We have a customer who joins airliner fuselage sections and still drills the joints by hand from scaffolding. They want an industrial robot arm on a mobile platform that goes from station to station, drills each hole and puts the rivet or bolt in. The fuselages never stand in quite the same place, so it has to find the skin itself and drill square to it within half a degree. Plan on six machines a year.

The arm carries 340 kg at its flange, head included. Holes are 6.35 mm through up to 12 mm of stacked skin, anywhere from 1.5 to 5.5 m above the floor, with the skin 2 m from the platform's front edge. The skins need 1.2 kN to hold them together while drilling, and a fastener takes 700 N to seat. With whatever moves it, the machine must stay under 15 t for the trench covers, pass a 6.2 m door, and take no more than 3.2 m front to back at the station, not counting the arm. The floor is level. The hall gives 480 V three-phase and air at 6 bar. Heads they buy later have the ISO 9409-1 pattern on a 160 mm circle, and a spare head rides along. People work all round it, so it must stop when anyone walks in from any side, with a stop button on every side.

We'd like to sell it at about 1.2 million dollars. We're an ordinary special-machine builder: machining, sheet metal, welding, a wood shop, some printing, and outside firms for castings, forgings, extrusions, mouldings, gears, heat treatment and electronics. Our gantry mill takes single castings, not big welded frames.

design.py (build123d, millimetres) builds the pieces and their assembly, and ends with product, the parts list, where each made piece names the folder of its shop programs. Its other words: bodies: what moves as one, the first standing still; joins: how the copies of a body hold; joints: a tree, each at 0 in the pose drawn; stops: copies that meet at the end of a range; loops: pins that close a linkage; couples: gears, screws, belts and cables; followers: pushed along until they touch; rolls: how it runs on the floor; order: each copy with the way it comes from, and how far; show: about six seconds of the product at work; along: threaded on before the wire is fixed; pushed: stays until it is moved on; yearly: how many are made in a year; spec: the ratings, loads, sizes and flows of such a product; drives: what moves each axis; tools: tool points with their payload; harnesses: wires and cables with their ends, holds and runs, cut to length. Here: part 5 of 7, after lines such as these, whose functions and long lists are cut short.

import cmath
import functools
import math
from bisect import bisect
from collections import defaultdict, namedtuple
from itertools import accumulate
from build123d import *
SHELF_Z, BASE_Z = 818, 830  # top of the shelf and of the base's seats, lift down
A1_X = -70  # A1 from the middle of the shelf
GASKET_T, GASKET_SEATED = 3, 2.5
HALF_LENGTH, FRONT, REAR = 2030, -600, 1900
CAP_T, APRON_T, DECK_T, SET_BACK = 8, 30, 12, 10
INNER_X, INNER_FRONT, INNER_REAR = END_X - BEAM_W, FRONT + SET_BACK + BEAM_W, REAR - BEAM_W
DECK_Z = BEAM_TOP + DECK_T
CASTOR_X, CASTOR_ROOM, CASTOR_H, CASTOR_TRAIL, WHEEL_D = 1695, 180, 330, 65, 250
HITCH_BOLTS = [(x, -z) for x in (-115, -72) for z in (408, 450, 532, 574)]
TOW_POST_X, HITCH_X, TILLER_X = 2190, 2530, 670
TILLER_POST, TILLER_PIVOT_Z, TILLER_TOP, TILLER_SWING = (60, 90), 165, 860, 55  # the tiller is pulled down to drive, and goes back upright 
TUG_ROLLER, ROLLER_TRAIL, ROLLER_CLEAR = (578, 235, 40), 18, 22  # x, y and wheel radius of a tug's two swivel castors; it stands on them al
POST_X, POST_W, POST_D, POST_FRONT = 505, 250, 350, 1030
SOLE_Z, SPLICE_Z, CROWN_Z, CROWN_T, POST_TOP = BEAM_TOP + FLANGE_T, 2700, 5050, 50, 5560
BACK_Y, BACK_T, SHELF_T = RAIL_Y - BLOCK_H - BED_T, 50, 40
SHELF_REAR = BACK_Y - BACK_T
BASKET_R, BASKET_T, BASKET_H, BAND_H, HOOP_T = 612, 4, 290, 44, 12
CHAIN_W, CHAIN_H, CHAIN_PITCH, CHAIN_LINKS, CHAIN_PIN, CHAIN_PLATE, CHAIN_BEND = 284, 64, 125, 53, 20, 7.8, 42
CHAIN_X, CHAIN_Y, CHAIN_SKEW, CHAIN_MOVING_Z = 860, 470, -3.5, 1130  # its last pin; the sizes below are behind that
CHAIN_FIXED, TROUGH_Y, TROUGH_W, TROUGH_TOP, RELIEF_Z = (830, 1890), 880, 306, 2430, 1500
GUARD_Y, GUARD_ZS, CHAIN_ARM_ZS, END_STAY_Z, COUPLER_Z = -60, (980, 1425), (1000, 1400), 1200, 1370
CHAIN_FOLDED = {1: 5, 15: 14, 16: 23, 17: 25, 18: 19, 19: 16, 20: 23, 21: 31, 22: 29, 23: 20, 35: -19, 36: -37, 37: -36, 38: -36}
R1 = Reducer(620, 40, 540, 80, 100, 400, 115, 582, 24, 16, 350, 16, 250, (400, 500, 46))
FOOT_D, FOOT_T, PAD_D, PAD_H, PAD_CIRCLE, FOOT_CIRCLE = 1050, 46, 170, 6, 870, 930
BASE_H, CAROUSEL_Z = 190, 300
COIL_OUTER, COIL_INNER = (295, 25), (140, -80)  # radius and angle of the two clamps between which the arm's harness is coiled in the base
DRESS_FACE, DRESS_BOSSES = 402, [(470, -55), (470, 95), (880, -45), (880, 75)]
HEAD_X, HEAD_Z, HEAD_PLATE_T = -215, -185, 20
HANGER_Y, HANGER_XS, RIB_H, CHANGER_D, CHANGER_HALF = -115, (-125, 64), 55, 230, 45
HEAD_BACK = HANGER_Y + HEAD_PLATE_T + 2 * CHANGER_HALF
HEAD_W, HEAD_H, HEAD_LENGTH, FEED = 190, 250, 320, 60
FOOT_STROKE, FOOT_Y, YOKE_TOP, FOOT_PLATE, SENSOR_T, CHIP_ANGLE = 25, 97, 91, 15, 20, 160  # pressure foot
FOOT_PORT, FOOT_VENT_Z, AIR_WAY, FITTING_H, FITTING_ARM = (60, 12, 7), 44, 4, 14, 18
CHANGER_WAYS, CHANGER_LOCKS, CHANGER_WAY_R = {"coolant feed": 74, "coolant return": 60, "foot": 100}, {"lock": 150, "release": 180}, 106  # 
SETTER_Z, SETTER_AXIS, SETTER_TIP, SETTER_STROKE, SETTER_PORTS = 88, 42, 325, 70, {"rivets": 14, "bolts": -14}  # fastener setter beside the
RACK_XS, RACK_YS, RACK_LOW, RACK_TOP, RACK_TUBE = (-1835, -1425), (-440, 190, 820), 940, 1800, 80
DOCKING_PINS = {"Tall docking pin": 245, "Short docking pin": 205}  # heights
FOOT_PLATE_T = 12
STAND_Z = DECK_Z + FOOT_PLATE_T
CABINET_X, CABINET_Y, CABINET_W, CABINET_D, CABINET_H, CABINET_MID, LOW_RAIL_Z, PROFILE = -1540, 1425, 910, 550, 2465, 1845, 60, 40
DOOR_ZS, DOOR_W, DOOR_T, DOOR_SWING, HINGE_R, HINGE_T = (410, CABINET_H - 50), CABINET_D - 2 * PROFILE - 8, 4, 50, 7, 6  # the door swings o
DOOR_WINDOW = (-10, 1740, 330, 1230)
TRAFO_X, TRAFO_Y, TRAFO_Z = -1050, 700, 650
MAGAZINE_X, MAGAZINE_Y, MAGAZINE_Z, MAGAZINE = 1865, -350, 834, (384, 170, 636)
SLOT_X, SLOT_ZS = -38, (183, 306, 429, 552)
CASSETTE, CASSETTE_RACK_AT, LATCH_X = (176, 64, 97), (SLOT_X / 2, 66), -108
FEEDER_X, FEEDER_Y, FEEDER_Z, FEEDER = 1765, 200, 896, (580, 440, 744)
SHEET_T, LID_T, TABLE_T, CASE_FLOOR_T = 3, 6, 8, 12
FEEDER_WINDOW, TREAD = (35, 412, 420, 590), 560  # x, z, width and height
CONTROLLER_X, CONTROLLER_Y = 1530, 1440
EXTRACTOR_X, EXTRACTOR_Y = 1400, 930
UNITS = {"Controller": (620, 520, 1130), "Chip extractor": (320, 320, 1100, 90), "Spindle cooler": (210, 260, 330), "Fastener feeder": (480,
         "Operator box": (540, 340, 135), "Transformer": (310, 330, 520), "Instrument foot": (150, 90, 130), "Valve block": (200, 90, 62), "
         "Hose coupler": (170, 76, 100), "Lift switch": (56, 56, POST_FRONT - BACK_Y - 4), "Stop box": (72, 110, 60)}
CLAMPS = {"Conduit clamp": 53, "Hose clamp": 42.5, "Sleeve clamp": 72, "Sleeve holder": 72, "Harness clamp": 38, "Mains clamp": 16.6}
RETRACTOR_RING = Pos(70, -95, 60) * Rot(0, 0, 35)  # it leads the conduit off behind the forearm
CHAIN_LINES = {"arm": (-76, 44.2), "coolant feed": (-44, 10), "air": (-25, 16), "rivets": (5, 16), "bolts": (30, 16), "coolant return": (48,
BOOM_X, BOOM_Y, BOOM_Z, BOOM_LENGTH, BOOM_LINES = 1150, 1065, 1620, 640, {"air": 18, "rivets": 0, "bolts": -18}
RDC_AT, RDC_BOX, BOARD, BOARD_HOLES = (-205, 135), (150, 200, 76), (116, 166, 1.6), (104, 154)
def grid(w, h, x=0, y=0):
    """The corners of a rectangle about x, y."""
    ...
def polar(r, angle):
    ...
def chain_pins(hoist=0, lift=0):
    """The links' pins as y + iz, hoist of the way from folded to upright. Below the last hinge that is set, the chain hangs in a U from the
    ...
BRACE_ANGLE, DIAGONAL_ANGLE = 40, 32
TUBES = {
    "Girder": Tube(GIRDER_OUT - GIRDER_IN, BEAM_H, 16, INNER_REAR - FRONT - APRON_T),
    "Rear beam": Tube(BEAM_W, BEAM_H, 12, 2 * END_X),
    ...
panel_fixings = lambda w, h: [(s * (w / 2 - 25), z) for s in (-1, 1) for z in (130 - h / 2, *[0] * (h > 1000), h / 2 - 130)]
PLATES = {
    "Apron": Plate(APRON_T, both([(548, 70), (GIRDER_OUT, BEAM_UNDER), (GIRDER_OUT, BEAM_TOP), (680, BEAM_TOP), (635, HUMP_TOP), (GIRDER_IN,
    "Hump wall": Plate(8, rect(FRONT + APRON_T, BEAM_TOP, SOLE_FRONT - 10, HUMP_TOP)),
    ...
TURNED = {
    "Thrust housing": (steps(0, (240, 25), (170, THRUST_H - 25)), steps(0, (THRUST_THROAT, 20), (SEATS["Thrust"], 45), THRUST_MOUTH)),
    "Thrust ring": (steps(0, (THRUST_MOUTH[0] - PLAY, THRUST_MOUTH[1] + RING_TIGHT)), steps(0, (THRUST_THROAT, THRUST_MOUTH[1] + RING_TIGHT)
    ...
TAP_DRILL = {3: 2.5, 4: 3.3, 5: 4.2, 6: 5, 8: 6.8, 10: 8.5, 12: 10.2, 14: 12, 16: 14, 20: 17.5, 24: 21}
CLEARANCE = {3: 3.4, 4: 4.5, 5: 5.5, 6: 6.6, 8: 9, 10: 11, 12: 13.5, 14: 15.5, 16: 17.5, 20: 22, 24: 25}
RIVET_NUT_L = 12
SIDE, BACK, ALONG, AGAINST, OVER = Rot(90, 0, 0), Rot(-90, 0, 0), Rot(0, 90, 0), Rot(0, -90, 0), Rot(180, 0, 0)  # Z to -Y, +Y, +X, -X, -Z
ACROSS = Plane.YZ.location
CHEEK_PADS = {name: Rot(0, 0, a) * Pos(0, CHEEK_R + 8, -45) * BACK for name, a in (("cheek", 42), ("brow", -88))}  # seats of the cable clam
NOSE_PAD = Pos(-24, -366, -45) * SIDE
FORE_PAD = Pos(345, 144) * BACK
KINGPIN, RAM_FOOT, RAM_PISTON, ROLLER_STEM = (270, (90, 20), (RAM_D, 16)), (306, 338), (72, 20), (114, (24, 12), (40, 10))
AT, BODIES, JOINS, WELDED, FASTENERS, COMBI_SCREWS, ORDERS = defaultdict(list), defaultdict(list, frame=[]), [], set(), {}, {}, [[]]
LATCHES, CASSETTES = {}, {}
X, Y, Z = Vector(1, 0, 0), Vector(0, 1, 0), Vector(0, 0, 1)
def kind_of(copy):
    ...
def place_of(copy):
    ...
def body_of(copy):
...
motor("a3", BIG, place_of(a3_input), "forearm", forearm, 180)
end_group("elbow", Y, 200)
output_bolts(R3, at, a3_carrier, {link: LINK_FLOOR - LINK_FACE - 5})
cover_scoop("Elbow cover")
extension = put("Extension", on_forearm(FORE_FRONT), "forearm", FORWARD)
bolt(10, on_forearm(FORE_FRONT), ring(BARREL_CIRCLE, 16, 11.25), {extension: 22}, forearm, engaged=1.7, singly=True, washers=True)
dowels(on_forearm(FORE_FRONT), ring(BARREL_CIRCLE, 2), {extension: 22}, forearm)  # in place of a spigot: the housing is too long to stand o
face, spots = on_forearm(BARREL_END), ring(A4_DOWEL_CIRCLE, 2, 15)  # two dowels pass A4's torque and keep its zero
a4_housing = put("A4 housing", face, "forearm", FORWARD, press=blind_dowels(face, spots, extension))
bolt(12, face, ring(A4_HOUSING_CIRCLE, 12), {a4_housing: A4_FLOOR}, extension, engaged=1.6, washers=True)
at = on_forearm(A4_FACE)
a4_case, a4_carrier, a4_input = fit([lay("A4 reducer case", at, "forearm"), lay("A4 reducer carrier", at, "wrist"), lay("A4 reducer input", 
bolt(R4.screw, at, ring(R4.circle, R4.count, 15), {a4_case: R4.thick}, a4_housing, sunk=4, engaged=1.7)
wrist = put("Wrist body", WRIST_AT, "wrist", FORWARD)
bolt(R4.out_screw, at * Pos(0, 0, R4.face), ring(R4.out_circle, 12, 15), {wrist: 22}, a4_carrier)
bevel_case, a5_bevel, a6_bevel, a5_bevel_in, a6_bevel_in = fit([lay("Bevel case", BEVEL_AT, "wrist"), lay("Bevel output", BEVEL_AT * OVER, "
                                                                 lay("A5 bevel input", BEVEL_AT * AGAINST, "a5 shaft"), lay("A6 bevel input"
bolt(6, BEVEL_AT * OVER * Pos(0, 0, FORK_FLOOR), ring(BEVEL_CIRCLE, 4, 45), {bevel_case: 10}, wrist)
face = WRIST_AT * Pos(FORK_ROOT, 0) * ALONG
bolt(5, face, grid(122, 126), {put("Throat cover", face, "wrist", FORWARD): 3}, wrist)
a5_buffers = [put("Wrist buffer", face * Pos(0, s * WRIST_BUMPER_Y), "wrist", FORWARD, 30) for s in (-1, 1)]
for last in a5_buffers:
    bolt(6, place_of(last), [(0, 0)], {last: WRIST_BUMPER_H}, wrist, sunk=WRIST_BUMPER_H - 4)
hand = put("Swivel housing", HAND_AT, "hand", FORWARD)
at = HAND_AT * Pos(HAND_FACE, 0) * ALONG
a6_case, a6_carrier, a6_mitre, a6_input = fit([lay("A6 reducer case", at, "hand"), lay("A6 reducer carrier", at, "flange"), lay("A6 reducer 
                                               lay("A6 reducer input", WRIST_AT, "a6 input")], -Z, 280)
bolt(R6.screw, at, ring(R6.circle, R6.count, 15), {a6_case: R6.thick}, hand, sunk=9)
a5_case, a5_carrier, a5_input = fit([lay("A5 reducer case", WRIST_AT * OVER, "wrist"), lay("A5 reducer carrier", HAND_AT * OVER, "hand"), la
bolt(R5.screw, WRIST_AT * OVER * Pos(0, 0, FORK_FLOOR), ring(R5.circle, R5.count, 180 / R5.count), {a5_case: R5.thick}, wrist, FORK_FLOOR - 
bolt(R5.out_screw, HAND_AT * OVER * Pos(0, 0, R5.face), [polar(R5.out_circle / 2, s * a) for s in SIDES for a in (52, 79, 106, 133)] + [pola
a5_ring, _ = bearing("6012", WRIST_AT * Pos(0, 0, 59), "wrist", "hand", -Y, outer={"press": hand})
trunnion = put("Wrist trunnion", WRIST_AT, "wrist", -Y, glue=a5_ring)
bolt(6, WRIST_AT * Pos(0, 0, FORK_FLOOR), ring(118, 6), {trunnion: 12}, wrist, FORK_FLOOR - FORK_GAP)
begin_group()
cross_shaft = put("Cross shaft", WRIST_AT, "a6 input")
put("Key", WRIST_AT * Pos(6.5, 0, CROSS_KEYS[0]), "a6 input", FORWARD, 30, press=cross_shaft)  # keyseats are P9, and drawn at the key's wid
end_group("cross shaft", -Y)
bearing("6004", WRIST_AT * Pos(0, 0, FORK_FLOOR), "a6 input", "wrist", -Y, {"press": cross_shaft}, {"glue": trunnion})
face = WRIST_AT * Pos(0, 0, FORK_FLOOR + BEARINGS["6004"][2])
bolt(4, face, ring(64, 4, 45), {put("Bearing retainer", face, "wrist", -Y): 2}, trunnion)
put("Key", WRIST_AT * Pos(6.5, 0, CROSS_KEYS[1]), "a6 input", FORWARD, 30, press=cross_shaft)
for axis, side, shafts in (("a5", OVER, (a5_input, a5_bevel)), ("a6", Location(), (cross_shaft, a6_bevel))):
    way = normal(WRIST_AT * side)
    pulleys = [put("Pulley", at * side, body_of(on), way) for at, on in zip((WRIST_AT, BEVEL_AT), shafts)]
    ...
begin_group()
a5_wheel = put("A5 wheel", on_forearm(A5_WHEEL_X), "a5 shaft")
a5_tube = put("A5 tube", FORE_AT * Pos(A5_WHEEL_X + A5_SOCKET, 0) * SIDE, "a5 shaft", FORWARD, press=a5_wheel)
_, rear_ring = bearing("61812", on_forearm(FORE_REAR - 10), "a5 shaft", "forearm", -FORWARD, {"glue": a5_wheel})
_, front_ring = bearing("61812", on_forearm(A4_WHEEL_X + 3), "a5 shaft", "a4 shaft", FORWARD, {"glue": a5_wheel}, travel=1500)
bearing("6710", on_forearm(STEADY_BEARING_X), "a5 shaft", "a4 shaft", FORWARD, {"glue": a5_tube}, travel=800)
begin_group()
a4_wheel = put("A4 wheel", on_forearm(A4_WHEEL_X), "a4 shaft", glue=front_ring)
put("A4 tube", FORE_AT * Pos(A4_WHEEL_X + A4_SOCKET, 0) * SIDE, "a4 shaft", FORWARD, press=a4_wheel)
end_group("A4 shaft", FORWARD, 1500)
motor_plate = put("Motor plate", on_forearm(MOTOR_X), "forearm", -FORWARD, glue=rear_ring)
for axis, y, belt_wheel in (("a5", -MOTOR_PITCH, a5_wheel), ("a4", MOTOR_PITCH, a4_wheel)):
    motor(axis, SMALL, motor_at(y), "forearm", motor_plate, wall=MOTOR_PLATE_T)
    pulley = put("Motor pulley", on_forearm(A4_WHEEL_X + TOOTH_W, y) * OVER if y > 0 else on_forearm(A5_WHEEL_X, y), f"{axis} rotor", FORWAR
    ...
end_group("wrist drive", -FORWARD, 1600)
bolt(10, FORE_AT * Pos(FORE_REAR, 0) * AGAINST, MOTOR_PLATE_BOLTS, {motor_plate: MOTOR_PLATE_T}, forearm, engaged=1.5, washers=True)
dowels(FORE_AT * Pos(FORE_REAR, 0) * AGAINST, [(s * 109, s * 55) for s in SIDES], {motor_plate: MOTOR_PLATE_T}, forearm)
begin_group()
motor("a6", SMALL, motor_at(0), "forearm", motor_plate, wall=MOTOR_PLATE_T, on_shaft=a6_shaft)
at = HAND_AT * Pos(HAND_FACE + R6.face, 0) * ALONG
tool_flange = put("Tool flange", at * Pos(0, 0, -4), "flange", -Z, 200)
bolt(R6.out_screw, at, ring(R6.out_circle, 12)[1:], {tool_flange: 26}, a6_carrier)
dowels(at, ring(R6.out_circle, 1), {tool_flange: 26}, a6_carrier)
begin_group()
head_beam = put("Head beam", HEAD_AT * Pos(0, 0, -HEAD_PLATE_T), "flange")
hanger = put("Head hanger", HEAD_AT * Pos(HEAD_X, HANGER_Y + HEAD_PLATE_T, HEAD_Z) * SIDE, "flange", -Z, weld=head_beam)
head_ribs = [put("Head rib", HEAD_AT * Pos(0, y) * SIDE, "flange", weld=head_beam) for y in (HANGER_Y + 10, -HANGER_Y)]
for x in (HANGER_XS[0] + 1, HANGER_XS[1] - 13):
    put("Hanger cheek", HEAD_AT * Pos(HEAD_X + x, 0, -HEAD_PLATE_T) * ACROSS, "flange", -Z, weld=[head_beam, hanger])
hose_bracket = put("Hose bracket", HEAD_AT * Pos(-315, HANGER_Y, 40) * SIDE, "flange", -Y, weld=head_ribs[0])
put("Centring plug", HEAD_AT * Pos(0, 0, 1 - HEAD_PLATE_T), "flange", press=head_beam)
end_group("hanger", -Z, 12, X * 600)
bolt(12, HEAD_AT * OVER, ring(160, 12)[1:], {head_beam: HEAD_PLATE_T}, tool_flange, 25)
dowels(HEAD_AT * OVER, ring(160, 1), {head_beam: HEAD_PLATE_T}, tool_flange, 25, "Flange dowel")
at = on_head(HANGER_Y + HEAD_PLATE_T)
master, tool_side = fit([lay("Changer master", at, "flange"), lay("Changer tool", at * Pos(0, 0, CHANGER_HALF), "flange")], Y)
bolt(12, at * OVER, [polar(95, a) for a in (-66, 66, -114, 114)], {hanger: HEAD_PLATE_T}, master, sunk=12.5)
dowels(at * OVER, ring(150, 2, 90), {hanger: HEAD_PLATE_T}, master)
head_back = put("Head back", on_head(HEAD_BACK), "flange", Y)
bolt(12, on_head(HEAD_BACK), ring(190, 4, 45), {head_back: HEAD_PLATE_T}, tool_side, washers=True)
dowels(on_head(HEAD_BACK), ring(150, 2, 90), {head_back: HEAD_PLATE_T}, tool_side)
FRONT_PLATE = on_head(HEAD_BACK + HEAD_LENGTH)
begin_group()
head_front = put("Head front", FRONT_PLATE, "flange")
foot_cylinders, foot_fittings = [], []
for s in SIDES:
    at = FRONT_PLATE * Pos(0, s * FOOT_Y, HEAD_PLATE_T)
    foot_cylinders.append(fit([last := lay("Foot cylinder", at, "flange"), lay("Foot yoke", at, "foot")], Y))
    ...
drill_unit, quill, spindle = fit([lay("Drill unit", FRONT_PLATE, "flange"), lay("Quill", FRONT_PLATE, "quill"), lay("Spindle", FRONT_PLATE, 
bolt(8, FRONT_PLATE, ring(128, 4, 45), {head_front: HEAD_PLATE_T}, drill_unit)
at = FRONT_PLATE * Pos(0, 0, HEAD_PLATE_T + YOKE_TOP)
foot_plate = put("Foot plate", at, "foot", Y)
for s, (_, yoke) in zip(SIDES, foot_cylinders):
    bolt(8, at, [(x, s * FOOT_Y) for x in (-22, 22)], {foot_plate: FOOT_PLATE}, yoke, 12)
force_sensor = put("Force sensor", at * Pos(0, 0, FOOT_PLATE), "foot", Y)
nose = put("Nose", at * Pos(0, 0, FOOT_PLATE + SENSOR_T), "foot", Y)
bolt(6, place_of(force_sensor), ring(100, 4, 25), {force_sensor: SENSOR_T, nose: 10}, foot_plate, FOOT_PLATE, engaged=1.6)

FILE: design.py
put("Nose pad", place_of(nose) * Pos(0, 0, TURNED["Nose"][0][-1][1]), "foot", Y, glue=nose)

# Chips leave the nose by a hose to the changer, and pass its bore and the hanger to the utility module; the camera looks along inside that hose
NOSE_PORT, CHANGER_PORT = (place_of(copy) * Rot(0, 0, CHIP_ANGLE) * Pos(r, 0, z) * ALONG for copy, r, z in ((nose, 38, 29), (tool_side, CHANGER_D / 2, CHANGER_HALF / 2)))
tap(nose, NOSE_PORT, 24, 10, 19)
hole(tool_side, CHANGER_PORT, TAP_DRILL[24], 90, "through", 24, 15)
head_sides = {}
side_face = lambda s: HEAD_AT * Pos(HEAD_X + s * HEAD_W / 2, HEAD_BACK + (HEAD_LENGTH + HEAD_PLATE_T) / 2, HEAD_Z) * ACROSS * Rot(90 - 90 * s, 0, 0)


def fix_side(s, x, into, then=None):
    bolt(8, side_face(s), [(x, z) for z in (-100, 0, 100)], {head_sides[s]: 15}, into, engaged=1.8, lift=50, then=then)
    dowels(side_face(s), [(x, z) for z in (-48, 48)], {head_sides[s]: 15}, into, lift=60, then=then)


for s in SIDES:
    head_sides[s] = put("Head side", side_face(s), "flange", X * s)
    fix_side(s, HEAD_LENGTH / 2, head_front)
end_group("drilling head", Y, 200)
for s in SIDES:
    fix_side(s, -HEAD_LENGTH / 2, head_back, Y * 600)
unions = [put("Hose union", port, body, normal(port), 30) for port, body in ((NOSE_PORT, "foot"), (CHANGER_PORT, "flange"))]
camera = mount("Camera", side_face(-1) * Pos(105, 72, 15), head_sides[-1], 5, 15)
SETTER_AT = side_face(-1) * Pos(0, -SETTER_Z, 15)
setter = fit([lay("Setter", SETTER_AT, "flange"), lay("Setter ram", SETTER_AT, "setter")], -X, 150)
bolt(6, SETTER_AT, [(-123, s * 18) for s in SIDES], {setter[0]: 8}, head_sides[-1], 15, singly=True, lift=130, then=Y * 600)
bolt(6, SETTER_AT, [(100, s * 22) for s in SIDES], {setter[0]: 8}, head_sides[-1], 15, singly=True)
face = HEAD_AT * Pos(HEAD_X, HANGER_Y, HEAD_Z) * SIDE
head_valves = mount("Head valves", face * Pos(-72, -26), hanger, 6, HEAD_PLATE_T)
utility = mount("Utility module", face * Pos(29, 12), hanger, 6, HEAD_PLATE_T)
fit([lay("Module coupler", place_of(utility) * Pos(0, y + s * 19, UNITS["Utility module"][2]), "flange") for y in (-87, 0, 87) for s in SIDES], -Y, 40)

# ---------------------------------------------------------------- dress plate and resolver converter
DRESS_AT = LINK_AT * Pos(0, 0, DRESS_FACE + 8)
dress_plate = put("Dress plate", DRESS_AT * Pos(0, 0, -8), "link arm", -Y)
bolt(10, DRESS_AT * Pos(0, 0, -8), DRESS_BOSSES, {dress_plate: 8}, link)
valve_block = mount("Valve block", DRESS_AT * Pos(630, 62), dress_plate, 6, 8)
HOLDS = {}


def hold(name, piece, place, on, wall=0, lift=60, then=None):
    """A clamp on its two screws."""
    copy = put(piece, place, body_of(on), normal(place), lift, then)
    bolt(6, place, [(0, s * (CLAMPS[piece] / 2 + 19)) for s in SIDES], {copy: 8}, on, wall, singly=True)
    HOLDS[name] = {"by": copy, "at": point(place, 0, 0, CLAMPS[piece] / 2 + 14), "along": xyz(Plane(place).x_dir, 6)}


# For A1 the harness lies in the base like a clock spring, on a plastic liner, between a clamp on the base and one under the reducer's carrier.
# It winds from one turn to two and is only bent; from the inner clamp on it rises through the bore and turns with it
face = BASE_AT * Rot(0, 0, COIL_OUTER[1]) * Pos(0, 0, PAD_H)
begin_group()
anchor = put("Harness anchor", face * OVER, "carriage")
hold("coil outer", "Harness clamp", face * Pos(COIL_OUTER[0], 0) * Rot(0, 0, -90), anchor, 8)
end_group("harness anchor", -Z, 100)
bolt(6, face * OVER, [(400, s * 20) for s in SIDES], {anchor: 8}, base)
hold("coil inner", "Harness clamp", BASE_AT * Rot(0, 0, COIL_INNER[1]) * Pos(COIL_INNER[0], 0, BASE_H - R1.back) * Rot(0, 0, -90) * OVER, a1_carrier)
hold("link foot", "Conduit clamp", DRESS_AT * Pos(292, -8) * Rot(0, 0, -15), dress_plate, 8)
hold("link crown", "Conduit clamp", DRESS_AT * Pos(1010, -42) * Rot(0, 0, -8), dress_plate, 8)
hold("link top", "Conduit clamp", DRESS_AT * Pos(1060, 92) * Rot(0, 0, 6), dress_plate, 8)
hold("hose top", "Hose clamp", DRESS_AT * Pos(1115, 16) * Rot(0, 0, -12), dress_plate, 8)
hold("sleeve", "Sleeve clamp", DRESS_AT * Pos(180, 192) * Rot(0, 0, -8), dress_plate, 8)
for name, pad in CHEEK_PADS.items():
    hold(name, "Conduit clamp", SHOULDER * pad, carousel)
face = SHOULDER * NOSE_PAD
begin_group()
nose_arm = put("Nose arm", face, "carousel")
hold("nose sleeve", "Sleeve holder", face * Pos(100, 0) * Rot(0, 0, 100) * OVER, nose_arm, 20)
end_group("nose arm", normal(face), 10, -Y * 800)
bolt(10, face, [(0, -30), (0, 30)], {nose_arm: 20}, carousel, singly=True)
face = FORE_AT * FORE_PAD
saddle = put("Forearm saddle", face, "forearm", normal(face), 60)
bolt(8, face, [(-40, 0), (40, 0)], {saddle: 10}, forearm, engaged=1.8)
hold("forearm", "Conduit clamp", face * Pos(0, 34, 10), saddle, 10)
hold("forearm vacuum", "Hose clamp", face * Pos(8, -72, 10), saddle, 10)
hold("return", "Conduit clamp", face * Pos(-15, 220) * OVER, saddle, 10)
RETRACTOR_AT = face * Pos(0, 235, 10)
retractor = fit([lay("Retractor", RETRACTOR_AT, "forearm"), lay("Retractor rod", RETRACTOR_AT, "retractor")], normal(face), 200)
bolt(8, RETRACTOR_AT, grid(76, 60), {retractor[0]: 10}, saddle, 10, singly=True)
HOLDS["forearm hoses"] = {"by": retractor[1], "at": point(RETRACTOR_AT * RETRACTOR_RING), "along": xyz(Plane(RETRACTOR_AT * RETRACTOR_RING).x_dir, 6)}
hold("head hoses", "Conduit clamp", place_of(hose_bracket) * Pos(0, 0, 12), hose_bracket, 12)
face = RDC * Pos(0, RDC_BOX[1] / 2, 48) * BACK
hole(rdc_box, face, 25, 10, "through")
HOLDS["grommet"] = {"by": put("Grommet", face, "carousel", Y, 30, press=rdc_box), "at": point(face, 0, 0, -4), "along": [0, 1, 0]}
face = RDC * Pos(0, 0, RDC_BOX[2])
spots = grid(RDC_BOX[0] - 16, RDC_BOX[1] - 16)
bolt(4, face, spots, {gasket("Converter gasket", face, spots, 4, "carousel"): GASKET_SEATED, put("Converter lid", face * Pos(0, 0, GASKET_SEATED), "carousel", Z, 100): 3}, rdc_box, engaged=1.5)
end_group("arm", travel=POST_TOP)
for face, through in base_seats:
    for s in SIDES:
        bolt(24, face, [(8, s * 37)], through | {base: FOOT_T}, shelf, SHELF_T, head="ISO4017", engaged=1.25, lift=195, then=Plane(face).x_dir * 260 + Plane(face).y_dir * s * 20, washers=True, cast=True)
    dowels(face, [(10, 0)], through | {base: FOOT_T}, shelf, SHELF_T, "Large dowel", 195, Plane(face).x_dir * 260)
SOCKET_AT = Pos(A1_X, 772, SHELF_Z)
base_socket = mount("Base socket", SOCKET_AT, shelf, 6)
hold("gather", "Sleeve holder", CHAIN_AT * Pos(-195, 200, CHAIN_ARM_ZS[1]) * OVER, arms[1], 20)
hold("carriage", "Sleeve holder", Pos(220, SHELF_REAR, 1190) * SIDE * Rot(0, 0, 25), back)
hold("basket", "Sleeve holder", BASKET_AT * Rot(0, 0, 112.5) * Pos(BASKET_R, 0, 224) * ALONG * LENGTHWISE, uprights[2], 6)
hold("basket anchor", "Sleeve holder", BASKET_AT * Rot(0, 0, 247.5) * Pos(BASKET_R - 6, 0, 114) * AGAINST * LENGTHWISE, uprights[5], 6, 20, Z * 400)
for name, x in (("mains", -722), ("station", 1700)):
    hold(name, "Mains clamp", Pos(x, REAR, 350) * BACK * Rot(0, 0, -90), rear_beam, 12)

# ---------------------------------------------------------------- rack for heads
ON_DECK, HALF_TUBE = Pos(0, 0, DECK_Z), RACK_TUBE / 2
begin_group()
rails = [put("Rack rail", Pos(x, RACK_YS[0] + HALF_TUBE, RACK_LOW + HALF_TUBE) * LENGTHWISE) for x in RACK_XS]
sill = put("Rack sill", Pos(RACK_XS[0] - HALF_TUBE, RACK_YS[0], RACK_LOW + HALF_TUBE), weld=rails)
rack_posts, rack_heads, rack_feet = {}, [], []
for j, y in enumerate(RACK_YS):
    if j:
        put("Rack rung", Pos(RACK_XS[0] + HALF_TUBE, y, RACK_LOW + HALF_TUBE), weld=rails)
    for i, x in enumerate(RACK_XS):
        rack_posts[i, j] = put("Rack post", Pos(x, y, RACK_LOW + RACK_TUBE) * UPRIGHT, weld=rails[i] if j else sill)
    rack_heads.append(put("Rack head", Pos(RACK_XS[0] - HALF_TUBE, y, RACK_TOP - HALF_TUBE), weld=[rack_posts[0, j], rack_posts[1, j]]))
for beam in (sill, *rack_heads):
    for x, s in ((TUBES[kind_of(beam)].length, 1), (-PLATES["Rack cap"].t, -1)):
        put("Rack cap", place_of(beam) * Pos(x, 0) * ACROSS, way=X * s, travel=100, weld=beam)
leaning = lambda angle: Plane((0, 0, 0), (0, math.sin(math.radians(angle)), math.cos(math.radians(angle))), (-math.copysign(1, angle), 0, 0)).location
for j in (0, 1):
    last = put("Rack purlin", Pos(RACK_XS[0], RACK_YS[j] + HALF_TUBE, RACK_TOP - HALF_TUBE) * LENGTHWISE, weld=rack_heads[j:j + 2])
    put("Rack diagonal", Pos(RACK_XS[0], RACK_YS[1] + (2 * j - 1) * 96, RACK_LOW + RACK_TUBE) * leaning((2 * j - 1) * DIAGONAL_ANGLE), way=-X, weld=[rails[0], last])
for i, x in enumerate(RACK_XS):
    legs = [put("Rack leg", Pos(x, y, STAND_Z) * UPRIGHT, way=-Z, weld=rails[i]) for y in ((-60, 560), (RACK_YS[2],))[i]]
    legs += [put("Rack brace", Pos(x, 130 + s * 60, STAND_Z) * leaning(s * BRACE_ANGLE), way=X, weld=rails[i]) for s in SIDES if i]
    rack_feet.append(put("Rack foot", Pos(x, 370, DECK_Z), way=-Z, weld=legs))
last = put("Rack bracket", Pos(RACK_XS[1] - 90, RACK_YS[2] - HALF_TUBE, 1560) * SIDE, way=-Y, travel=100, weld=rack_posts[1, 2])
for spot in grid(110, 70, -25):
    tap(last, place_of(last) * Pos(*spot, 6), 8, 6, 6)
end_group("rack")
for foot in rack_feet:
    bolt(12, place_of(foot), [(x, y) for x in (-25, 25) for y in (-530, 530)], {foot: FOOT_PLATE_T}, decks[-1], DECK_T, singly=True)
rests = []
for head in rack_heads:
    for x in (250, 490):
        face = place_of(head) * Pos(x, 0, HALF_TUBE)
        rests.append(put("Rack rest", face))
        bolt(5, face, [(-30, 0), (30, 0)], {rests[-1]: 25}, head, 5)
# A head is lowered over the two docking pins; the tall one finds it first.
FASTENERS["Set screw M12x40"] = (12, 40, "ISO4026")
for name, rest in zip(DOCKING_PINS, rests):
    face = place_of(rest) * Pos(0, 0, 25)
    tap(rest, face, 12, 20, 25)
    put("Set screw M12x40", face * Pos(0, 0, 20), travel=60)
    tap(put(name, face, travel=100), face * OVER, 12, 20)


# ---------------------------------------------------------------- tall cabinet
def panel_on(name, face, w, h, left, right, then=None):
    """A sheet between two posts; its slots take up the frame's errors."""
    copy = put(name, face, way=normal(face) - Z * 0.6 * (name == "Top panel" and bool(then)), travel=100, then=then)
    for on, side in ((left, -1), (right, 1)):
        bolt(4, face, [spot for spot in panel_fixings(w, h) if spot[0] * side > 0], {copy: 2}, on, 4)
    return copy


CABINET_AT = Pos(CABINET_X, CABINET_Y, DECK_Z)
POST_SPAN = ((CABINET_W - PROFILE) / 2, (CABINET_D - PROFILE) / 2)
begin_group()
floor = put("Cabinet floor", CABINET_AT)
corner = {(s, t): put(name, CABINET_AT * Pos(s * POST_SPAN[0], t * POST_SPAN[1], LID_T) * UPRIGHT, weld=floor)
          for name, s, t in (("Latch post", 1, 1), ("Hinge jamb", 1, -1), ("Cabinet jamb", -1, 1), ("Cabinet post", -1, -1))}
for z in (LOW_RAIL_Z, CABINET_MID, CABINET_H - LID_T - PROFILE / 2):
    for s in SIDES:
        put("Cabinet rail", CABINET_AT * Pos(PROFILE - CABINET_W / 2, s * POST_SPAN[1], z), way=Y * s, weld=[corner[1, s], corner[-1, s]])
        if z > CABINET_MID or z < CABINET_MID and s > 0:
            put("Cabinet rung", CABINET_AT * Pos(s * POST_SPAN[0], PROFILE - CABINET_D / 2, z) * LENGTHWISE, way=X * s, weld=[corner[s, 1], corner[s, -1]])
roof = put("Cabinet roof", CABINET_AT * Pos(0, 0, CABINET_H - LID_T), weld=corner.values())
DOOR_AT = CABINET_AT * Pos(CABINET_W / 2, 0) * ACROSS
door_stop = put("Door stop", DOOR_AT * Pos(POST_SPAN[1] - PROFILE / 2, 1000, -DOOR_T - 6), way=X, travel=100, weld=corner[1, 1])
put("Kick plate", DOOR_AT * Pos(0, 0, -DOOR_T - 6), way=X, travel=100, weld=[corner[1, 1], corner[1, -1]])
end_group("cabinet frame")
# The front panels stand behind the frame.
for name, low, high in (("Top panel", CABINET_MID, CABINET_H), ("Tall panel", 0, CABINET_MID)):
    panel_on(name, CABINET_AT * Rot(0, 0, 180) * Pos(0, CABINET_D / 2 - PROFILE, (low + high) / 2) * SIDE, CABINET_W, high - low, corner[1, -1], corner[-1, -1], -X * 1000)
process_rack = put("Process rack", CABINET_AT * Pos(0, 0, LID_T), way=-X, travel=1000)
bolt(10, CABINET_AT, grid(600, UNITS["Process rack"][1] + 26), {floor: LID_T, process_rack: 6}, decks[-1], DECK_T, then=-X * 1000)
for spot in grid(CABINET_W - 130, CABINET_D - 130):
    hole(roof, CABINET_AT * Pos(*spot, CABINET_H), CLEARANCE[10], LID_T, "through")
    put("Eye bolt", CABINET_AT * Pos(*spot, CABINET_H), travel=60)
    put("Eye nut", CABINET_AT * Pos(*spot, CABINET_H - LID_T) * OVER, way=-Z, travel=100, then=-X * 1000)
for name, low, high in (("Rear panel", 0, CABINET_MID), ("Top panel", CABINET_MID, CABINET_H)):
    panel_on(name, CABINET_AT * Rot(0, 0, 180) * Pos(0, -CABINET_D / 2, (low + high) / 2) * SIDE, CABINET_W, high - low, corner[1, 1], corner[-1, 1])
panel_on("Side panel", CABINET_AT * Rot(0, 0, -90) * Pos(0, -CABINET_W / 2, CABINET_H / 2) * SIDE, CABINET_D, CABINET_H, corner[-1, 1], corner[-1, -1])
begin_group()
door = put("Cabinet door", DOOR_AT * Pos(0, 0, -DOOR_T), "door")
face = DOOR_AT * Pos(*DOOR_WINDOW[:2], -DOOR_T) * OVER
bolt(4, face, grid(DOOR_WINDOW[2] + 20, DOOR_WINDOW[3] - 630), {put("Door pane", face, "door", -X): 4}, door, DOOR_T)
face = DOOR_AT * Pos(DOOR_W / 2 - 36, 1240)
bolt(6, face * OVER, [(0, s * 100) for s in SIDES], {door: DOOR_T}, put("Door handle", face, "door", X))
end_group("door", X, 200)
door_hinges = []
for z in (560, 1250, 2150):
    face = DOOR_AT * Pos(PROFILE / 2 + 2 - POST_SPAN[1], z)
    door_hinges.append(fit([lay("Hinge base", face), lay("Hinge leaf", face, "door")], X, 60))
    for copy, on, x in zip(door_hinges[-1], (corner[1, -1], door), (-24, 26)):
        bolt(4, face, [(x, s * 18) for s in SIDES], {copy: HINGE_T}, on, 4)
door_latch = turn_button("door latch", DOOR_AT * Pos(POST_SPAN[1] - 4, 1000), corner[1, 1], 4)


# ---------------------------------------------------------------- stands, cases and units
def stand(leg, x, y):
    foot = put("Stand foot", Pos(x, y, DECK_Z))
    return foot, put(leg, Pos(x, y, STAND_Z) * UPRIGHT, weld=foot)


def bolt_down(name, stands, reach=0):
    end_group(name)
    for foot, _ in stands:
        for s in SIDES:
            bolt(8, place_of(foot), [(x, s * 65) for x in (-65, 65)], {foot: FOOT_PLATE_T}, decks[1 if place_of(foot).position.X > 0 else -1], DECK_T, engaged=1, singly=True, then=Y * s * reach if reach else None)


def screw_on(name, face, way, d, spots, case):
    """A plate on a sheet case, screwed into rivet nuts."""
    nuts = rivet_nuts(d, face, spots, case)
    copy = put(name, face, way=way)
    bolt(d, face, spots, {copy: PLATES[name].t}, nuts, RIVET_NUT_L, engaged=1.5)
    return copy


def sheet_case(name, at, size, legs, content, content_at):
    w, d, h = size
    begin_group()
    stands = [stand(f"{name} leg", at.position.X + x, at.position.Y + d / 2) for x in legs]
    floor = put(f"{name} floor", at * Pos(0, 0, -CASE_FLOOR_T), weld=[leg for _, leg in stands])
    case = put(f"{name} case", at, weld=floor)
    roof = put(f"{name} roof", at * Pos(0, 0, h), weld=case)
    inside = put(content, at * content_at, way=Y, travel=600)
    bolt(6, at * content_at, [(s * (UNITS[content][0] / 2 - 15), UNITS[content][1] / 2 + 13) for s in (-1, 0, 1)], {inside: 6}, floor, CASE_FLOOR_T)
    face = at * Pos(0, d, h / 2) * Rot(0, 0, 180) * SIDE
    screw_on(f"{name} door", face, Y, 5, grid(w - 34, h - 120), case)
    bolt_down(name.lower(), stands)
    return case, roof, inside


begin_group()
stands = [stand("Transformer leg", TRAFO_X + x, TRAFO_Y + 110) for x in (-110, 110)]
table = put("Transformer table", Pos(TRAFO_X, TRAFO_Y + 200, TRAFO_Z) * SIDE, weld=[leg for _, leg in stands])
bolt_down("transformer stand", stands, 260)
transformer = mount("Transformer", Pos(TRAFO_X, TRAFO_Y, TRAFO_Z), table, 8, TABLE_T)
MAGAZINE_AT, FEEDER_AT = Pos(MAGAZINE_X, MAGAZINE_Y, MAGAZINE_Z), Pos(FEEDER_X, FEEDER_Y, FEEDER_Z)
magazine, _, cassettes = sheet_case("Magazine", MAGAZINE_AT, MAGAZINE, [0], "Cassette rack", Pos(CASSETTE_RACK_AT))
for k, z in enumerate(SLOT_ZS, 1):
    face = MAGAZINE_AT * Pos(SLOT_X, 0, z) * SIDE
    last = screw_on("Slot frame", face, -Y, 5, grid(224, 90) + [(0, -48), (0, 48)], magazine)
    face *= Pos(0, 0, PLATES["Slot frame"].t)
    CASSETTES[f"cassette {k}"] = (put("Cassette", face, f"cassette {k}", -Y, 150), turn_button(f"latch {k}", face * Pos(LATCH_X, 0), last, PLATES["Slot frame"].t))
cooler = mount("Spindle cooler", ON_DECK * Pos(1570, 330), decks[1], 8, DECK_T)
feeder_case, feeder_roof, feeder = sheet_case("Feeder", FEEDER_AT, FEEDER, [10], "Fastener feeder", Pos(0, 190))
face, spots = FEEDER_AT * Pos(FEEDER_WINDOW[0], 0, FEEDER_WINDOW[1]) * SIDE, [(s * (FEEDER_WINDOW[2] / 2 + 14), z) for s in SIDES for z in (-270, 0, 270)]
nuts = rivet_nuts(5, face, spots, feeder_case)
bolt(5, face, spots, {put("Feeder pane", face, way=-Y, travel=100): 4, put("Feeder bezel", face * Pos(0, 0, 4), way=-Y, travel=100): 6}, nuts, RIVET_NUT_L, engaged=1.5)
screw_on("Feeder plate", FEEDER_AT * Pos(-244, 0, 196) * SIDE, -Y, 5, [(0, -48), (0, 48)], feeder_case)
face = FEEDER_AT * Pos(FEEDER[0] / 2, FEEDER[1] / 2) * ALONG
box_plate = screw_on("Box plate", face, Y, 5, [(x, y) for x in (-275, -255) for y in (-150, 150)], feeder_case)
operator_box = mount("Operator box", face * Pos(35, 0, LID_T), box_plate, 5, LID_T)
at = FEEDER_AT * Pos(125, 110, FEEDER[2] + LID_T)
instrument = fit([lay(f"Instrument {part}", at) for part in ("foot", "body", "back", "hood")])
bolt(6, at, grid(120, 116), {instrument[0]: 6}, feeder_roof, LID_T)
begin_group()
stands = [stand("Coupon post", 1340, 250)]
last = put("Coupon table", Pos(1340, 250, STAND_Z + TUBES["Coupon post"].length), weld=stands[0][1])
bolt_down("coupon post", stands)
face = place_of(last) * Pos(0, 0, 10)
bolt(5, face, [(-30, 0), (30, 0)], {put("Rack rest", face): 25}, last, 10, engaged=1)
extractor = mount("Chip extractor", ON_DECK * Pos(EXTRACTOR_X, EXTRACTOR_Y), decks[1], 8, DECK_T)
# The boom carries the feeder's three tubes over the extractor to the trough.
begin_group()
stands = [stand("Boom post", BOOM_X, BOOM_Y)]
at = Pos(BOOM_X, BOOM_Y, BOOM_Z)
boom = put("Hose boom", at * Pos(-30, 0, 40), weld=stands[0][1])
put("Boom gusset", at * Pos(20, 3) * SIDE, way=-Y, weld=[boom, stands[0][1]])
for x, s in ((BOOM_LENGTH, 1), (-PLATES["Boom cap"].t, -1)):
    put("Boom cap", place_of(boom) * Pos(x, 0) * ACROSS, way=X * s, travel=100, weld=boom)
bolt_down("hose boom", stands)
hose_blocks = [put("Hose block", place_of(boom) * Pos(x, 0, 40), travel=60) for x in (BOOM_LENGTH - 60, 90)]
for last in hose_blocks:
    bolt(5, place_of(last), [(0, s * 31) for s in SIDES], {last: 30}, boom, 4, sunk=5)

# ---------------------------------------------------------------- trough and energy chain
trough_tie = on_deck(960, 1180, 0)
begin_group()
TROUGH_AT = CHAIN_AT * Pos(0, TROUGH_Y)
foot = put("Trough foot", TROUGH_AT * ON_DECK)
trough = put("Chain trough", TROUGH_AT * Pos(0, 0, STAND_Z), weld=foot)
MOUTH = TROUGH_AT * Pos(0, 0, TROUGH_TOP) * SIDE
face = MOUTH * Pos(0, -260)
bolt(4, face, [(x, 0) for x in range(-126, 127, 36)], {put("Trough skirt", face, way=normal(face), travel=100): SHEET_T}, trough, 5)
end_group("chain trough", X, 1500)
bolt(12, TROUGH_AT * ON_DECK, grid(220, 115, 0, -25), {foot: FOOT_PLATE_T}, decks[1], DECK_T, singly=True)
begin_group()
trough_cover = put("Trough cover", MOUTH)
put("Trough batten", MOUTH * Pos(0, -212, SHEET_T), way=normal(MOUTH), weld=trough_cover)
end_group("trough cover", normal(MOUTH), 100)
bolt(6, MOUTH, grid(262, 45, 0, -46) + [(s * 64, -110) for s in SIDES], {trough_cover: SHEET_T}, trough, 5)
face = TROUGH_AT * Pos(0, 5, RELIEF_Z) * BACK
relief = put("Strain relief", face, way=normal(face), travel=150)
bolt(5, face, [(-122, 0), (122, 0)], {relief: CHAIN_H + 1}, trough, 5, singly=True)
# Links that stay in line both folded and upright move as one.
CHAIN_HINGES = sorted({*CHAIN_FOLDED, *range(max(CHAIN_FOLDED), CHAIN_LINKS + 1)})
chain_body = lambda k: f"chain {max(h for h in CHAIN_HINGES if h <= k)}" if k else "frame"
pins, links = chain_pins(), {}
for k, (a, b) in enumerate(zip(pins, pins[1:]), 1):
    kind = "Outer link" if k % 2 == 0 else "Stay link" if k % 4 == 1 and k < CHAIN_LINKS else "Inner link"
    links[k] = lay(kind, CHAIN_AT * ACROSS * Pos(a.real, a.imag) * Rot(0, 0, math.degrees(cmath.phase(b - a))), chain_body(k))
chain_anchor, chain_end = lay("Chain anchor", CHAIN_AT), lay("Lift chain end", CHAIN_AT, "carriage")

ORDERS[-1].append({"put": [chain_anchor, chain_end, *links.values()], "in_place": "opened"})
bolt(6, TROUGH_AT * Pos(0, 0, CHAIN_FIXED[1] + 80) * BACK, [(x, 0) for x in (-110, -40, 40, 110)], {trough: 5}, chain_anchor, 10)
bolt(8, place_of(chain_plate), grid(220, 50, 0, CHAIN_MOVING_Z), {chain_plate: 12}, chain_end, 20, lift=60, then=Plane(CHAIN_AT).x_dir * 450 + Z * 400)
coupler = put("Hose coupler", CHAIN_AT * Pos(30, GUARD_Y, COUPLER_Z) * BACK, "carriage", Plane(CHAIN_AT).x_dir, 300)
bolt(6, place_of(chain_plate), grid(140, 50, 30, COUPLER_Z), {chain_plate: 12}, coupler)
face = BOLT_AT * Pos(0, 0, PLATES["Gallows cheek"].t)
chain_bolt = fit([lay("Bolt barrel", face), lay("Chain bolt", face, "chain bolt")], normal(face), 100)
bolt(8, face, grid(76, 76), {chain_bolt[0]: 10}, gallows, 20)

# ---------------------------------------------------------------- controller and stop buttons
put("Stop button", place_of(operator_box) * Pos(-150, 0, UNITS["Operator box"][2] + 10), way=X)
controller = mount("Controller", ON_DECK * Pos(CONTROLLER_X, CONTROLLER_Y), decks[1], 10, DECK_T)
# With the operator box at the right, there is a stop button on each side
stop_boxes = {side: mount("Stop box", face, on, 5, sheet=on != controller) for side, face, on in (
    ("front", FEEDER_AT * Pos(-244, 0, 440) * SIDE, feeder_case), ("left", CABINET_AT * Rot(0, 0, -90) * Pos(-150, -CABINET_W / 2 - 2, 850) * SIDE, "Side panel-1"),
    ("rear", place_of(controller) * Rot(0, 0, 180) * Pos(200, -UNITS["Controller"][1] / 2, 850) * SIDE, controller))}
for copy in stop_boxes.values():
    put("Stop mushroom", place_of(copy) * Pos(0, 24, 70), way=normal(place_of(copy)), travel=50)
    stub(copy, place_of(copy) * Pos(0, 24, 60), 22, 10)
    stub(copy, place_of(copy) * Pos(0, -32, 60), 26, 8)  # reset
stub(operator_box, place_of(operator_box) * Pos(-46, 0, UNITS["Operator box"][2]), 46, 45)  # mode switch
for y in (-50, 50):
    stub(operator_box, place_of(operator_box) * Pos(-96, y, UNITS["Operator box"][2]), 28, 8)  # start and reset
at = ON_DECK * Pos(1390, -140)
bolt(6, at, grid(TREAD - 30, TREAD - 30), {put("Tread plate", at, travel=100): 4}, decks[1], DECK_T)

# ---------------------------------------------------------------- tugs
TUGS, TILLERS, HITCHES, TUG_CASTORS = {}, {}, {}, []
for s, side in zip(SIDES, ("right", "left")):
    at = Pos(0, (INNER_FRONT + INNER_REAR) / 2) * Rot(0, 0, 90 - 90 * s) * Pos(HITCH_X, 0)
    tiller = at * Pos(TILLER_X, 0, TILLER_TOP) * Rot(0, 0, 75 * (s < 0))
    x, y, r = TUG_ROLLER
    body = f"{side} steering"
    tyre, castors = lay("Tug wheel", at * Pos(-15, 0, WHEEL_D / 2) * SIDE, f"{side} tug"), []
    for k, t in enumerate(SIDES, 1):
        swivel = at * Pos(x, t * y)
        castors += [lay("Tug fork", swivel, f"{side} fork {k}"), lay("Tug roller", swivel * Pos(ROLLER_TRAIL, 0, ROLLER_CLEAR + r) * SIDE, f"{side} roller {k}")]
        TUG_CASTORS += [(f"{side} fork {k}", body, swivel * Pos(0, 0, ROLLER_STEM[0] + 12)), (f"{side} roller {k}", f"{side} fork {k}", place_of(castors[-1]))]
    tillers = [lay(f"Tiller {part}", place, f"{side} tiller") for part, place in (("post", at * Pos(TILLER_X, 0, TILLER_PIVOT_Z)), ("head", tiller), ("button", tiller * Pos(0, 0, 190)))]
    tug, hitch, ram, *_ = fit([lay("Tug", at, body), lay("Tug hitch", at), lay("Tug ram", at, f"{side} ram"), *tillers, tyre, *castors], X * s, 600)
    HITCHES[side] = (tug, ram, hitch)
    bolt(16, at * Pos(0, 10) * BACK, HITCH_BOLTS, {hitch: 20}, tow_arms[s], 20, head="ISO4017")
    WHEELS.append((f"{side} tug", tyre, body))
    TUGS[f"{side} tug"], TILLERS[side] = [tug, tyre], [tug, *tillers[:2]]


# ================================================================ wiring
# Supply: 480 V three-phase from outside through main switch and 25 A breaker to the 32 A autotransformer, which loses 200 W; 400 V, 30 A at most, from there to the controller's main switch and fuses (10 mm2).
# 400 V from the controller's drives, on screened cables: lift, A1, A2 and A3 (17 A, 4 mm2), A4, A5, A6, feed and spindle (7 A, 1.5 mm2).
# 400 V from its fused outlets: process rack, chip extractor, spindle cooler (4 A at most).
# 24 V, 20 A, from the controller: the motors' brakes (1 A each) and the lift's second brake (3 A) on outputs of their own, resolver converter, scanners, switches, operator box, feeder, instrument, valves, camera.
# The arm's six resolvers go to the converter board, which reports on RS-485; the lift's goes straight to its drive. Every bus from the controller runs in a screened cable.
# Four stop buttons, five scanners, the mode switch and the lift's two switches reach the safety board on two channels each; it cuts the drives' torque and drops the brakes.
# The robot is taught, reset and started from a station with a pendant, which stands outside its reach; the operator box starts it at teaching speed only.
def cable(kind, d, a, b, cores, first=0, far=0):
    """cores: net, pin in the unit's standard socket, colour, amps. In a multipin plug or on the board they lie in a row instead, from pin first (at a) or far (at b) on."""
    return {"kind": kind, "d": d, "from": a, "to": b, "cores": [[net, *(str(start + k if start else pin) for start in (first, far)), colour, amps] for k, (net, pin, colour, amps) in enumerate(cores)]}


def motor_cores(axis, amps):
    """A 5 + PE servo socket has its earth contact in the third place; the spindle's 3 + PE has it last."""
    cores = [("U", 1, "brown", amps), ("V", 2, "black", amps)]
    if axis == "spindle":
        cores += [("W", 3, "grey", amps), ("PE", 4, "green-yellow", 0)]
    else:
        cores += [("W", 6, "grey", amps), ("PE", 3, "green-yellow", 0), ("BRAKE+", 4, "red", 1), ("BRAKE-", 5, "blue", 1)]
    return [(f"{axis.upper()}_{net}", *more) for net, *more in cores]


def motor_cable(k, a, b):
    """Between multipin plugs, whose name is one letter, or the motor's own plugs."""
    group, first, size, amps = ("main", 6 * k - 5, 4, 17) if k in MAIN_DRIVES else ("wrist", 6 * k - 23, 1.5, 7)
    cores = motor_cores(DRIVEN[k], amps)
    kind, (a, first), (b, far) = f"{len(cores)}x{size}", *((f"{end} {group}", first) if len(end) == 1 else (end, 0) for end in (a, b))
    return cable(f"{kind} screened robot cable 600 V", {"4x1.5": 8.5, "6x1.5": 10, "6x4": 14.2}[kind], a, b, cores, first, far)


def data_cable(a, b, first, far=0):
    return cable("2x2x0.34 screened robot cable", 5.5, a, b, DATA_CORES, first, far)


def resolver_cores(axis):
    return [(f"{axis.upper()}_{net}", pin, colour, 0.05) for net, (pin, colour) in zip(RESOLVER_NETS, M12_8.items())]


def resolver_cable(k):
    return cable("3x2x0.14 screened robot cable", 4, f"j{k}", f"r{k}", resolver_cores(f"a{k}"), 1)


def multipin(name, copy, places, **more):
    return {f"{name} {group}": plug(copy, place, by, 26 if group == "data" else 42) | rating | more for (group, (by, rating)), place in zip(MULTIPIN.items(), places)}


def plug(copy, place, by, d=26):
    return {**stub(copy, place, d), "by": by}


def run(name, *via, **more):
    """Puts each free length from the cutting list behind the end or hold where it starts."""
    lengths, out = iter(CUT_LENGTHS.get(name, ())), []
    for item in via[:-1]:
        out += [item, next(lengths, 0)] if isinstance(item, str) else [list(item)]
    return {"via": [*out, via[-1]], **more}


def in_link(k, line):
    return place_of(links[k]) * Pos(CHAIN_PITCH / 2, 0, CHAIN_LINES[line][0])


def chain_holds(line):
    """The relief behind the trough, the stay of every fourth link, and that of the end bracket."""
    x = CHAIN_LINES[line][0]
    stays = {f"stay {k}": {"by": links[k], "at": point(in_link(k, line)), "along": xyz(Plane(in_link(k, line)).x_dir, 6)} for k in CHAIN_STAYS}
    return {"behind": {"by": relief, "at": point(place_of(relief), x, 0, CHAIN_H / 2), "along": [0, 0, 1]}, **stays, "moving": {"by": chain_end, "at": on_chain(x, 0, END_STAY_Z), "along": [0, 0, 1]}}


def chain_run(line, **more):
    way = [f"stay {k}" if k in CHAIN_STAYS else point(in_link(k, line)) for k in links]
    return run("chain", "behind", on_chain(CHAIN_LINES[line][0], TROUGH_Y, CHAIN_FIXED[1] - 60), *way, "moving", **more)


def behind(z, *xs):
    """Along the back of the rear beam."""
    return [tie(rear_beam, Pos(x, REAR, z) * BACK, 12) for x in xs]


def climb(y, heights=(2530, 3150, 3950, 4750)):
    """Behind the trough, up the side of the right post, and past the flanges of its splice."""
    first, *others = [tie(posts["Lower" if z < SPLICE_Z else "Upper", 1], Pos(POST_X + POST_W / 2, y, z) * ALONG, 16) for z in heights]
    return [(1130, y + 230, 1950), (740, y + 150, 2200), first, (712, y, SPLICE_Z), *others]


def lead(name, a, b, kind, d, cores, *way):
    """A cable between two units, tied to the mounts along its way."""
    holds = {item: HOLDS.get(item) or {"tie": item, "at": point(place_of(item), 0, 0, 8.2 + d / 2), "along": xyz(Plane(place_of(item)).x_dir)} for item in way if isinstance(item, str)}
    return {"name": name, "ends": {"a": a, "b": b}, "holds": holds, "runs": [run(name, "a", *way, "b")], "cables": [cable(kind, d, "a", "b", cores)]}


def fitting(copy, place):
    return {"on": copy, "by": "fitting", "at": point(place), "out": xyz(normal(place), 6)}


def hose(name, a, b, kind, d, *way):
    harness = lead(name, a | {"by": a.get("by", "fitting")}, b | {"by": "fitting"}, kind, d, [], *way)
    del harness["cables"][0]["cores"]
    return harness


def earth_screw(on, face, wall=0):
    """A screw of its own on bare metal, with a ring lug under its head; the wire leaves along X."""
    tap(on, face, 6, 15, wall)
    return {"on": put("Screw M6x16", face * Pos(0, 0, 1), body_of(on), normal(face), 25), "by": "ring M6", "at": point(face), "out": xyz(Plane(face).x_dir), "row": xyz(normal(face))}


def bond(name, a, b):
    return {"name": name, "ends": {"a": a, "b": b}, "runs": [run(name, "a", "b")], "wires": [["PE", "a.1", "b.1", "6 mm2 green-yellow"]]}


def phases(amps):
    return [("L1", 1, "brown", amps), ("L2", 2, "black", amps), ("L3", 3, "grey", amps), ("PE", 4, "green-yellow", 0)]


def signals(*nets):
    """Supply and signals of an M8 or M12 socket: with four pins +24 V is on 1 and 0 V on 3, with eight on 2 and 7."""
    colours, plus, minus = (M12_4, 1, 3) if len(nets) <= 2 else (M12_8, 2, 7)
    free = [pin for pin in colours if pin not in (plus, minus)]
    return [("+24V", plus, colours[plus], 0.8), ("0V", minus, colours[minus], 0.8), *[(net, pin, colours[pin], 0.05) for net, pin in zip(nets, free)]]


# IEC 61076-2-101: the core's colour at each pin
M12_4, M12_8 = (dict(enumerate(colours.split(), 1)) for colours in ("brown white blue black", "white brown green yellow grey pink blue red"))
CHAIN_STAYS = [k for k, copy in links.items() if kind_of(copy) == "Stay link"]
CUT_LENGTHS = {
    "chain": [475, *[4 * CHAIN_PITCH - 2] * (len(CHAIN_STAYS) - 1), 630], "to the coupler": [118],
    "a main": [400], "a wrist": [475], "a data": [540], "b main": [215], "b wrist": [205], "b data": [235], "arm riser": [285], "arm tail": [850], "x main": [185],
    "x wrist": [220], "x data": [205], "A1": [470, 1630, 1170], "over the hub": [645], "A2": [1240], "link": [745], "A3": [1110], "forearm": [420], "elbow": [400],
    "m7": [895], "bus": [1000], "m8": [1270], "io": [480], "m7 start": [360], "m8 start": [350], "bus start": [375], "io start": [445], "valves": [200], "shoulder": [230], "converter": [800], "j1": [190], "j2": [150], "j3": [115],
    "j4": [190], "j5": [150], "j6": [115], "j7": [85], "m1": [745], "r1": [335], "m2": [360], "r2": [420], "m3": [520], "r3": [400], "m4": [535], "r4": [575], "m5": [430],
    "r5": [480], "m6": [450], "r6": [495], "Lift power": [1240, 695, 802, 802, 1120], "Lift resolver": [1260, 665, 802, 802, 1155], "Lift brake": [1275, 665, 802, 802, 1375],
    "Mains": [665, 945, 755, 955], "Controller supply": [945, 795, 905, 570, 570, 525], "Process rack bus": [330, 725, 725, 725, 485], "Lower lift switch": [570, 570],
    "Upper lift switch": [1290, 665, 802, 475], "Right rear scanner": [280, 335], "Left rear scanner": [615, 805, 805, 805, 755, 420],
    "Left stop": [550, 805, 805, 805, 655, 460, 1010], "Rear stop": [295], "Front stop": [675, 385, 445], "Force sensor": [465], "Process rack supply": [350, 702, 702, 702, 475],
    "Extractor supply": [250], "Cooler supply": [320, 325], "Stop circuit": [630], "Feeder control": [550], "Instrument": [565, 205], "Right scanner": [360, 502, 472, 425],
    "Left scanner": [560, 652, 670, 890, 712, 392, 510, 702, 390], "Head valves": [285], "Camera": [375], "Right tug tiller": [250], "Left tug tiller": [295],
    "Operator panel": [630], "Outside station": [455, 665], "Front scanner": [675, 670, 570, 955, 735, 580, 490, 220], "Foot air": [465], "Foot link": [165],
    "Changer coolant feed": [185], "Changer coolant return": [250], "Changer release": [160], "Changer lock": [190], "Changer foot": [375],
    "Chassis earth": [180], "Carriage earth": [155], "Shop air": [1005, 402, 860], "Chip hose": [745], "Spindle coolant 1": [145], "Spindle coolant 2": [140],
    "Fastener pick-up": [355], "vacuum riser": [1250], "air riser": [1070, 505, 1115], "rivets riser": [1070, 505, 1095],
    "bolts riser": [1080, 505, 1080], "coolant feed riser": [2085], "coolant return riser": [2075], "vacuum start": [375], "rivets start": [285], "bolts start": [310],
    "air start": [260], "coolant feed start": [240], "coolant return start": [325], "to the basket": [542, 567, 1425], "basket loop": [3020], "A2 sleeve": [1250],
    "link vacuum": [1060], "A3 vacuum": [1160], "wrist vacuum": [3050], "link tubes": [945], "air in": [370], "coolant feed in": [375], "coolant return in": [380],
    "air out": [330], "coolant feed out": [330], "coolant return out": [330], "A3 hoses": [1520], "wrist hoses": [3050], "rivets end": [200], "bolts end": [200], "air end": [153],
    "coolant feed end": [155], "coolant return end": [155], "Valve air": [165], "Setter air": [225], "Setter rivets": [710], "Setter bolts": [710],
}
AXES = range(1, 7)
on_controller = lambda x, y, z, way=Location(): ON_DECK * Pos(CONTROLLER_X + x, CONTROLLER_Y + y, z) * way
TOP, HALF_DEEP = UNITS["Controller"][2], UNITS["Controller"][1] / 2
on_link = lambda x, y, z=40: point(DRESS_AT, x, y, z)
in_base = lambda r, angle, z: point(BASE_AT, *polar(r, angle), z)
on_carousel = lambda *spot: point(CAROUSEL_AT, *spot)
on_fore = lambda *spot: point(FORE_AT, *spot)
on_chain = lambda *spot: point(CHAIN_AT, *spot)
on_head_beam = lambda *spot: point(HEAD_AT, *spot)
on_transformer = lambda x: Pos(TRAFO_X + x, TRAFO_Y - 165, TRAFO_Z + 460) * SIDE
scanner_plug = lambda copy: plug(copy, place_of(copy) * Pos(0, -65, 35) * SIDE, "M12 4", 18)
side_plug = lambda copy, x, y, way: plug(copy, place_of(copy) * Pos(x, y, 26) * way, "M12 4", 18)
head_socket = lambda x, z, by, d: plug(drill_unit, FRONT_PLATE * Pos(x, -75, z) * SIDE, by, d) | {"keyed": "coding ring"}
changer_port = lambda half, way: fitting(half, place_of(half) * Rot(0, 0, (CHANGER_WAYS | CHANGER_LOCKS)[way]) * Pos(CHANGER_D / 2, 0, CHANGER_HALF / 2) * ALONG)
foot_port = lambda k, way: fitting(foot_fittings[k], place_of(foot_fittings[k]) * Pos(0, 0, FITTING_H) * way * Pos(0, 0, FITTING_ARM))
# Three plugs at each end of the arm's supply: modular inserts of 40 A, 690 V for the main axes; a 32-pole insert of 16 A, 500 V for wrist and head; a screened M23 for the buses.
MULTIPIN = {"main": ("heavy-duty 18", {"amps": 40, "mm2": 6}), "wrist": ("heavy-duty 32", {"amps": 16, "mm2": 4}), "data": ("M23 17", {})}
DRIVEN = dict(enumerate([*(f"a{k}" for k in AXES), "feed", "spindle"], 1))
MAIN_DRIVES, RESOLVER_NETS = (1, 2, 3), ("R1", "R2", "S2", "S4", "S3", "S1")
DATA_PINS, DATA_CORES = {"j7": 1, "bus": 5, "io": 9, "valves": 13}, [("+24V", 1, "brown", 0.7), ("GND", 3, "blue", 0.7), ("RS485_A", 2, "white", 0.05), ("RS485_B", 4, "black", 0.05)]
ARM_CONDUIT, PURPLE = {"cover": "conduit 40"}, {"cover": "purple conduit 40"}
STOP_CORES, POLED = [(f"STOP_{net}", pin, colour, 0.05) for net, (pin, colour) in zip(("A1", "A2", "B1", "B2"), M12_4.items())], {"keyed": "pins on one, sockets on the other"}
STATION_NETS = {"+24V": "red", "0V": "black", "STOP_A1": "brown", "STOP_A2": "green", "STOP_B1": "grey", "STOP_B2": "pink", "ENABLE_A1": "white-green", "ENABLE_A2": "brown-green", "ENABLE_B1": "white-grey", "ENABLE_B2": "grey-brown",
                "START": "violet", "RESET": "red-blue", "TX+": "yellow", "TX-": "orange", "RX+": "white", "RX-": "blue"}
stop_plug = lambda side: side_plug(stop_boxes[side], 36, -20, ALONG)
HARNESSES = [
    {"name": "Arm supply",
     "ends": multipin("a", controller, [on_controller(-310, 60, z, AGAINST) for z in (560, 460, 380)]) | multipin("b", base_socket, [SOCKET_AT * Pos(150, y, z) * ACROSS for y, z in ((-18, 45), (-18, 120), (46, 82))]),
     "holds": chain_holds("arm") | {"a": {"at": on_chain(-60, 960, 1230), "along": [-0.3, -0.2, 0.9]}, "b": {"at": point(SOCKET_AT, 400, -90, 110), "along": [-0.8, 0.6, 0]}},
     "runs": [*[run(f"{end} {group}", f"{end} {group}", end, cover="braid") for end in "ab" for group in MULTIPIN], run("arm riser", "a", "behind", cover="braid"), chain_run("arm", cover="braid"),
              run("arm tail", "moving", on_chain(-90, 10, 1295), on_chain(-180, 40, 1335), (590, 530, 1220), (490, 570, 1000), "b", cover="braid")],
     "cables": [motor_cable(k, "a", "b") for k in DRIVEN] + [data_cable("a data", "b data", pin, pin) for pin in DATA_PINS.values()]},
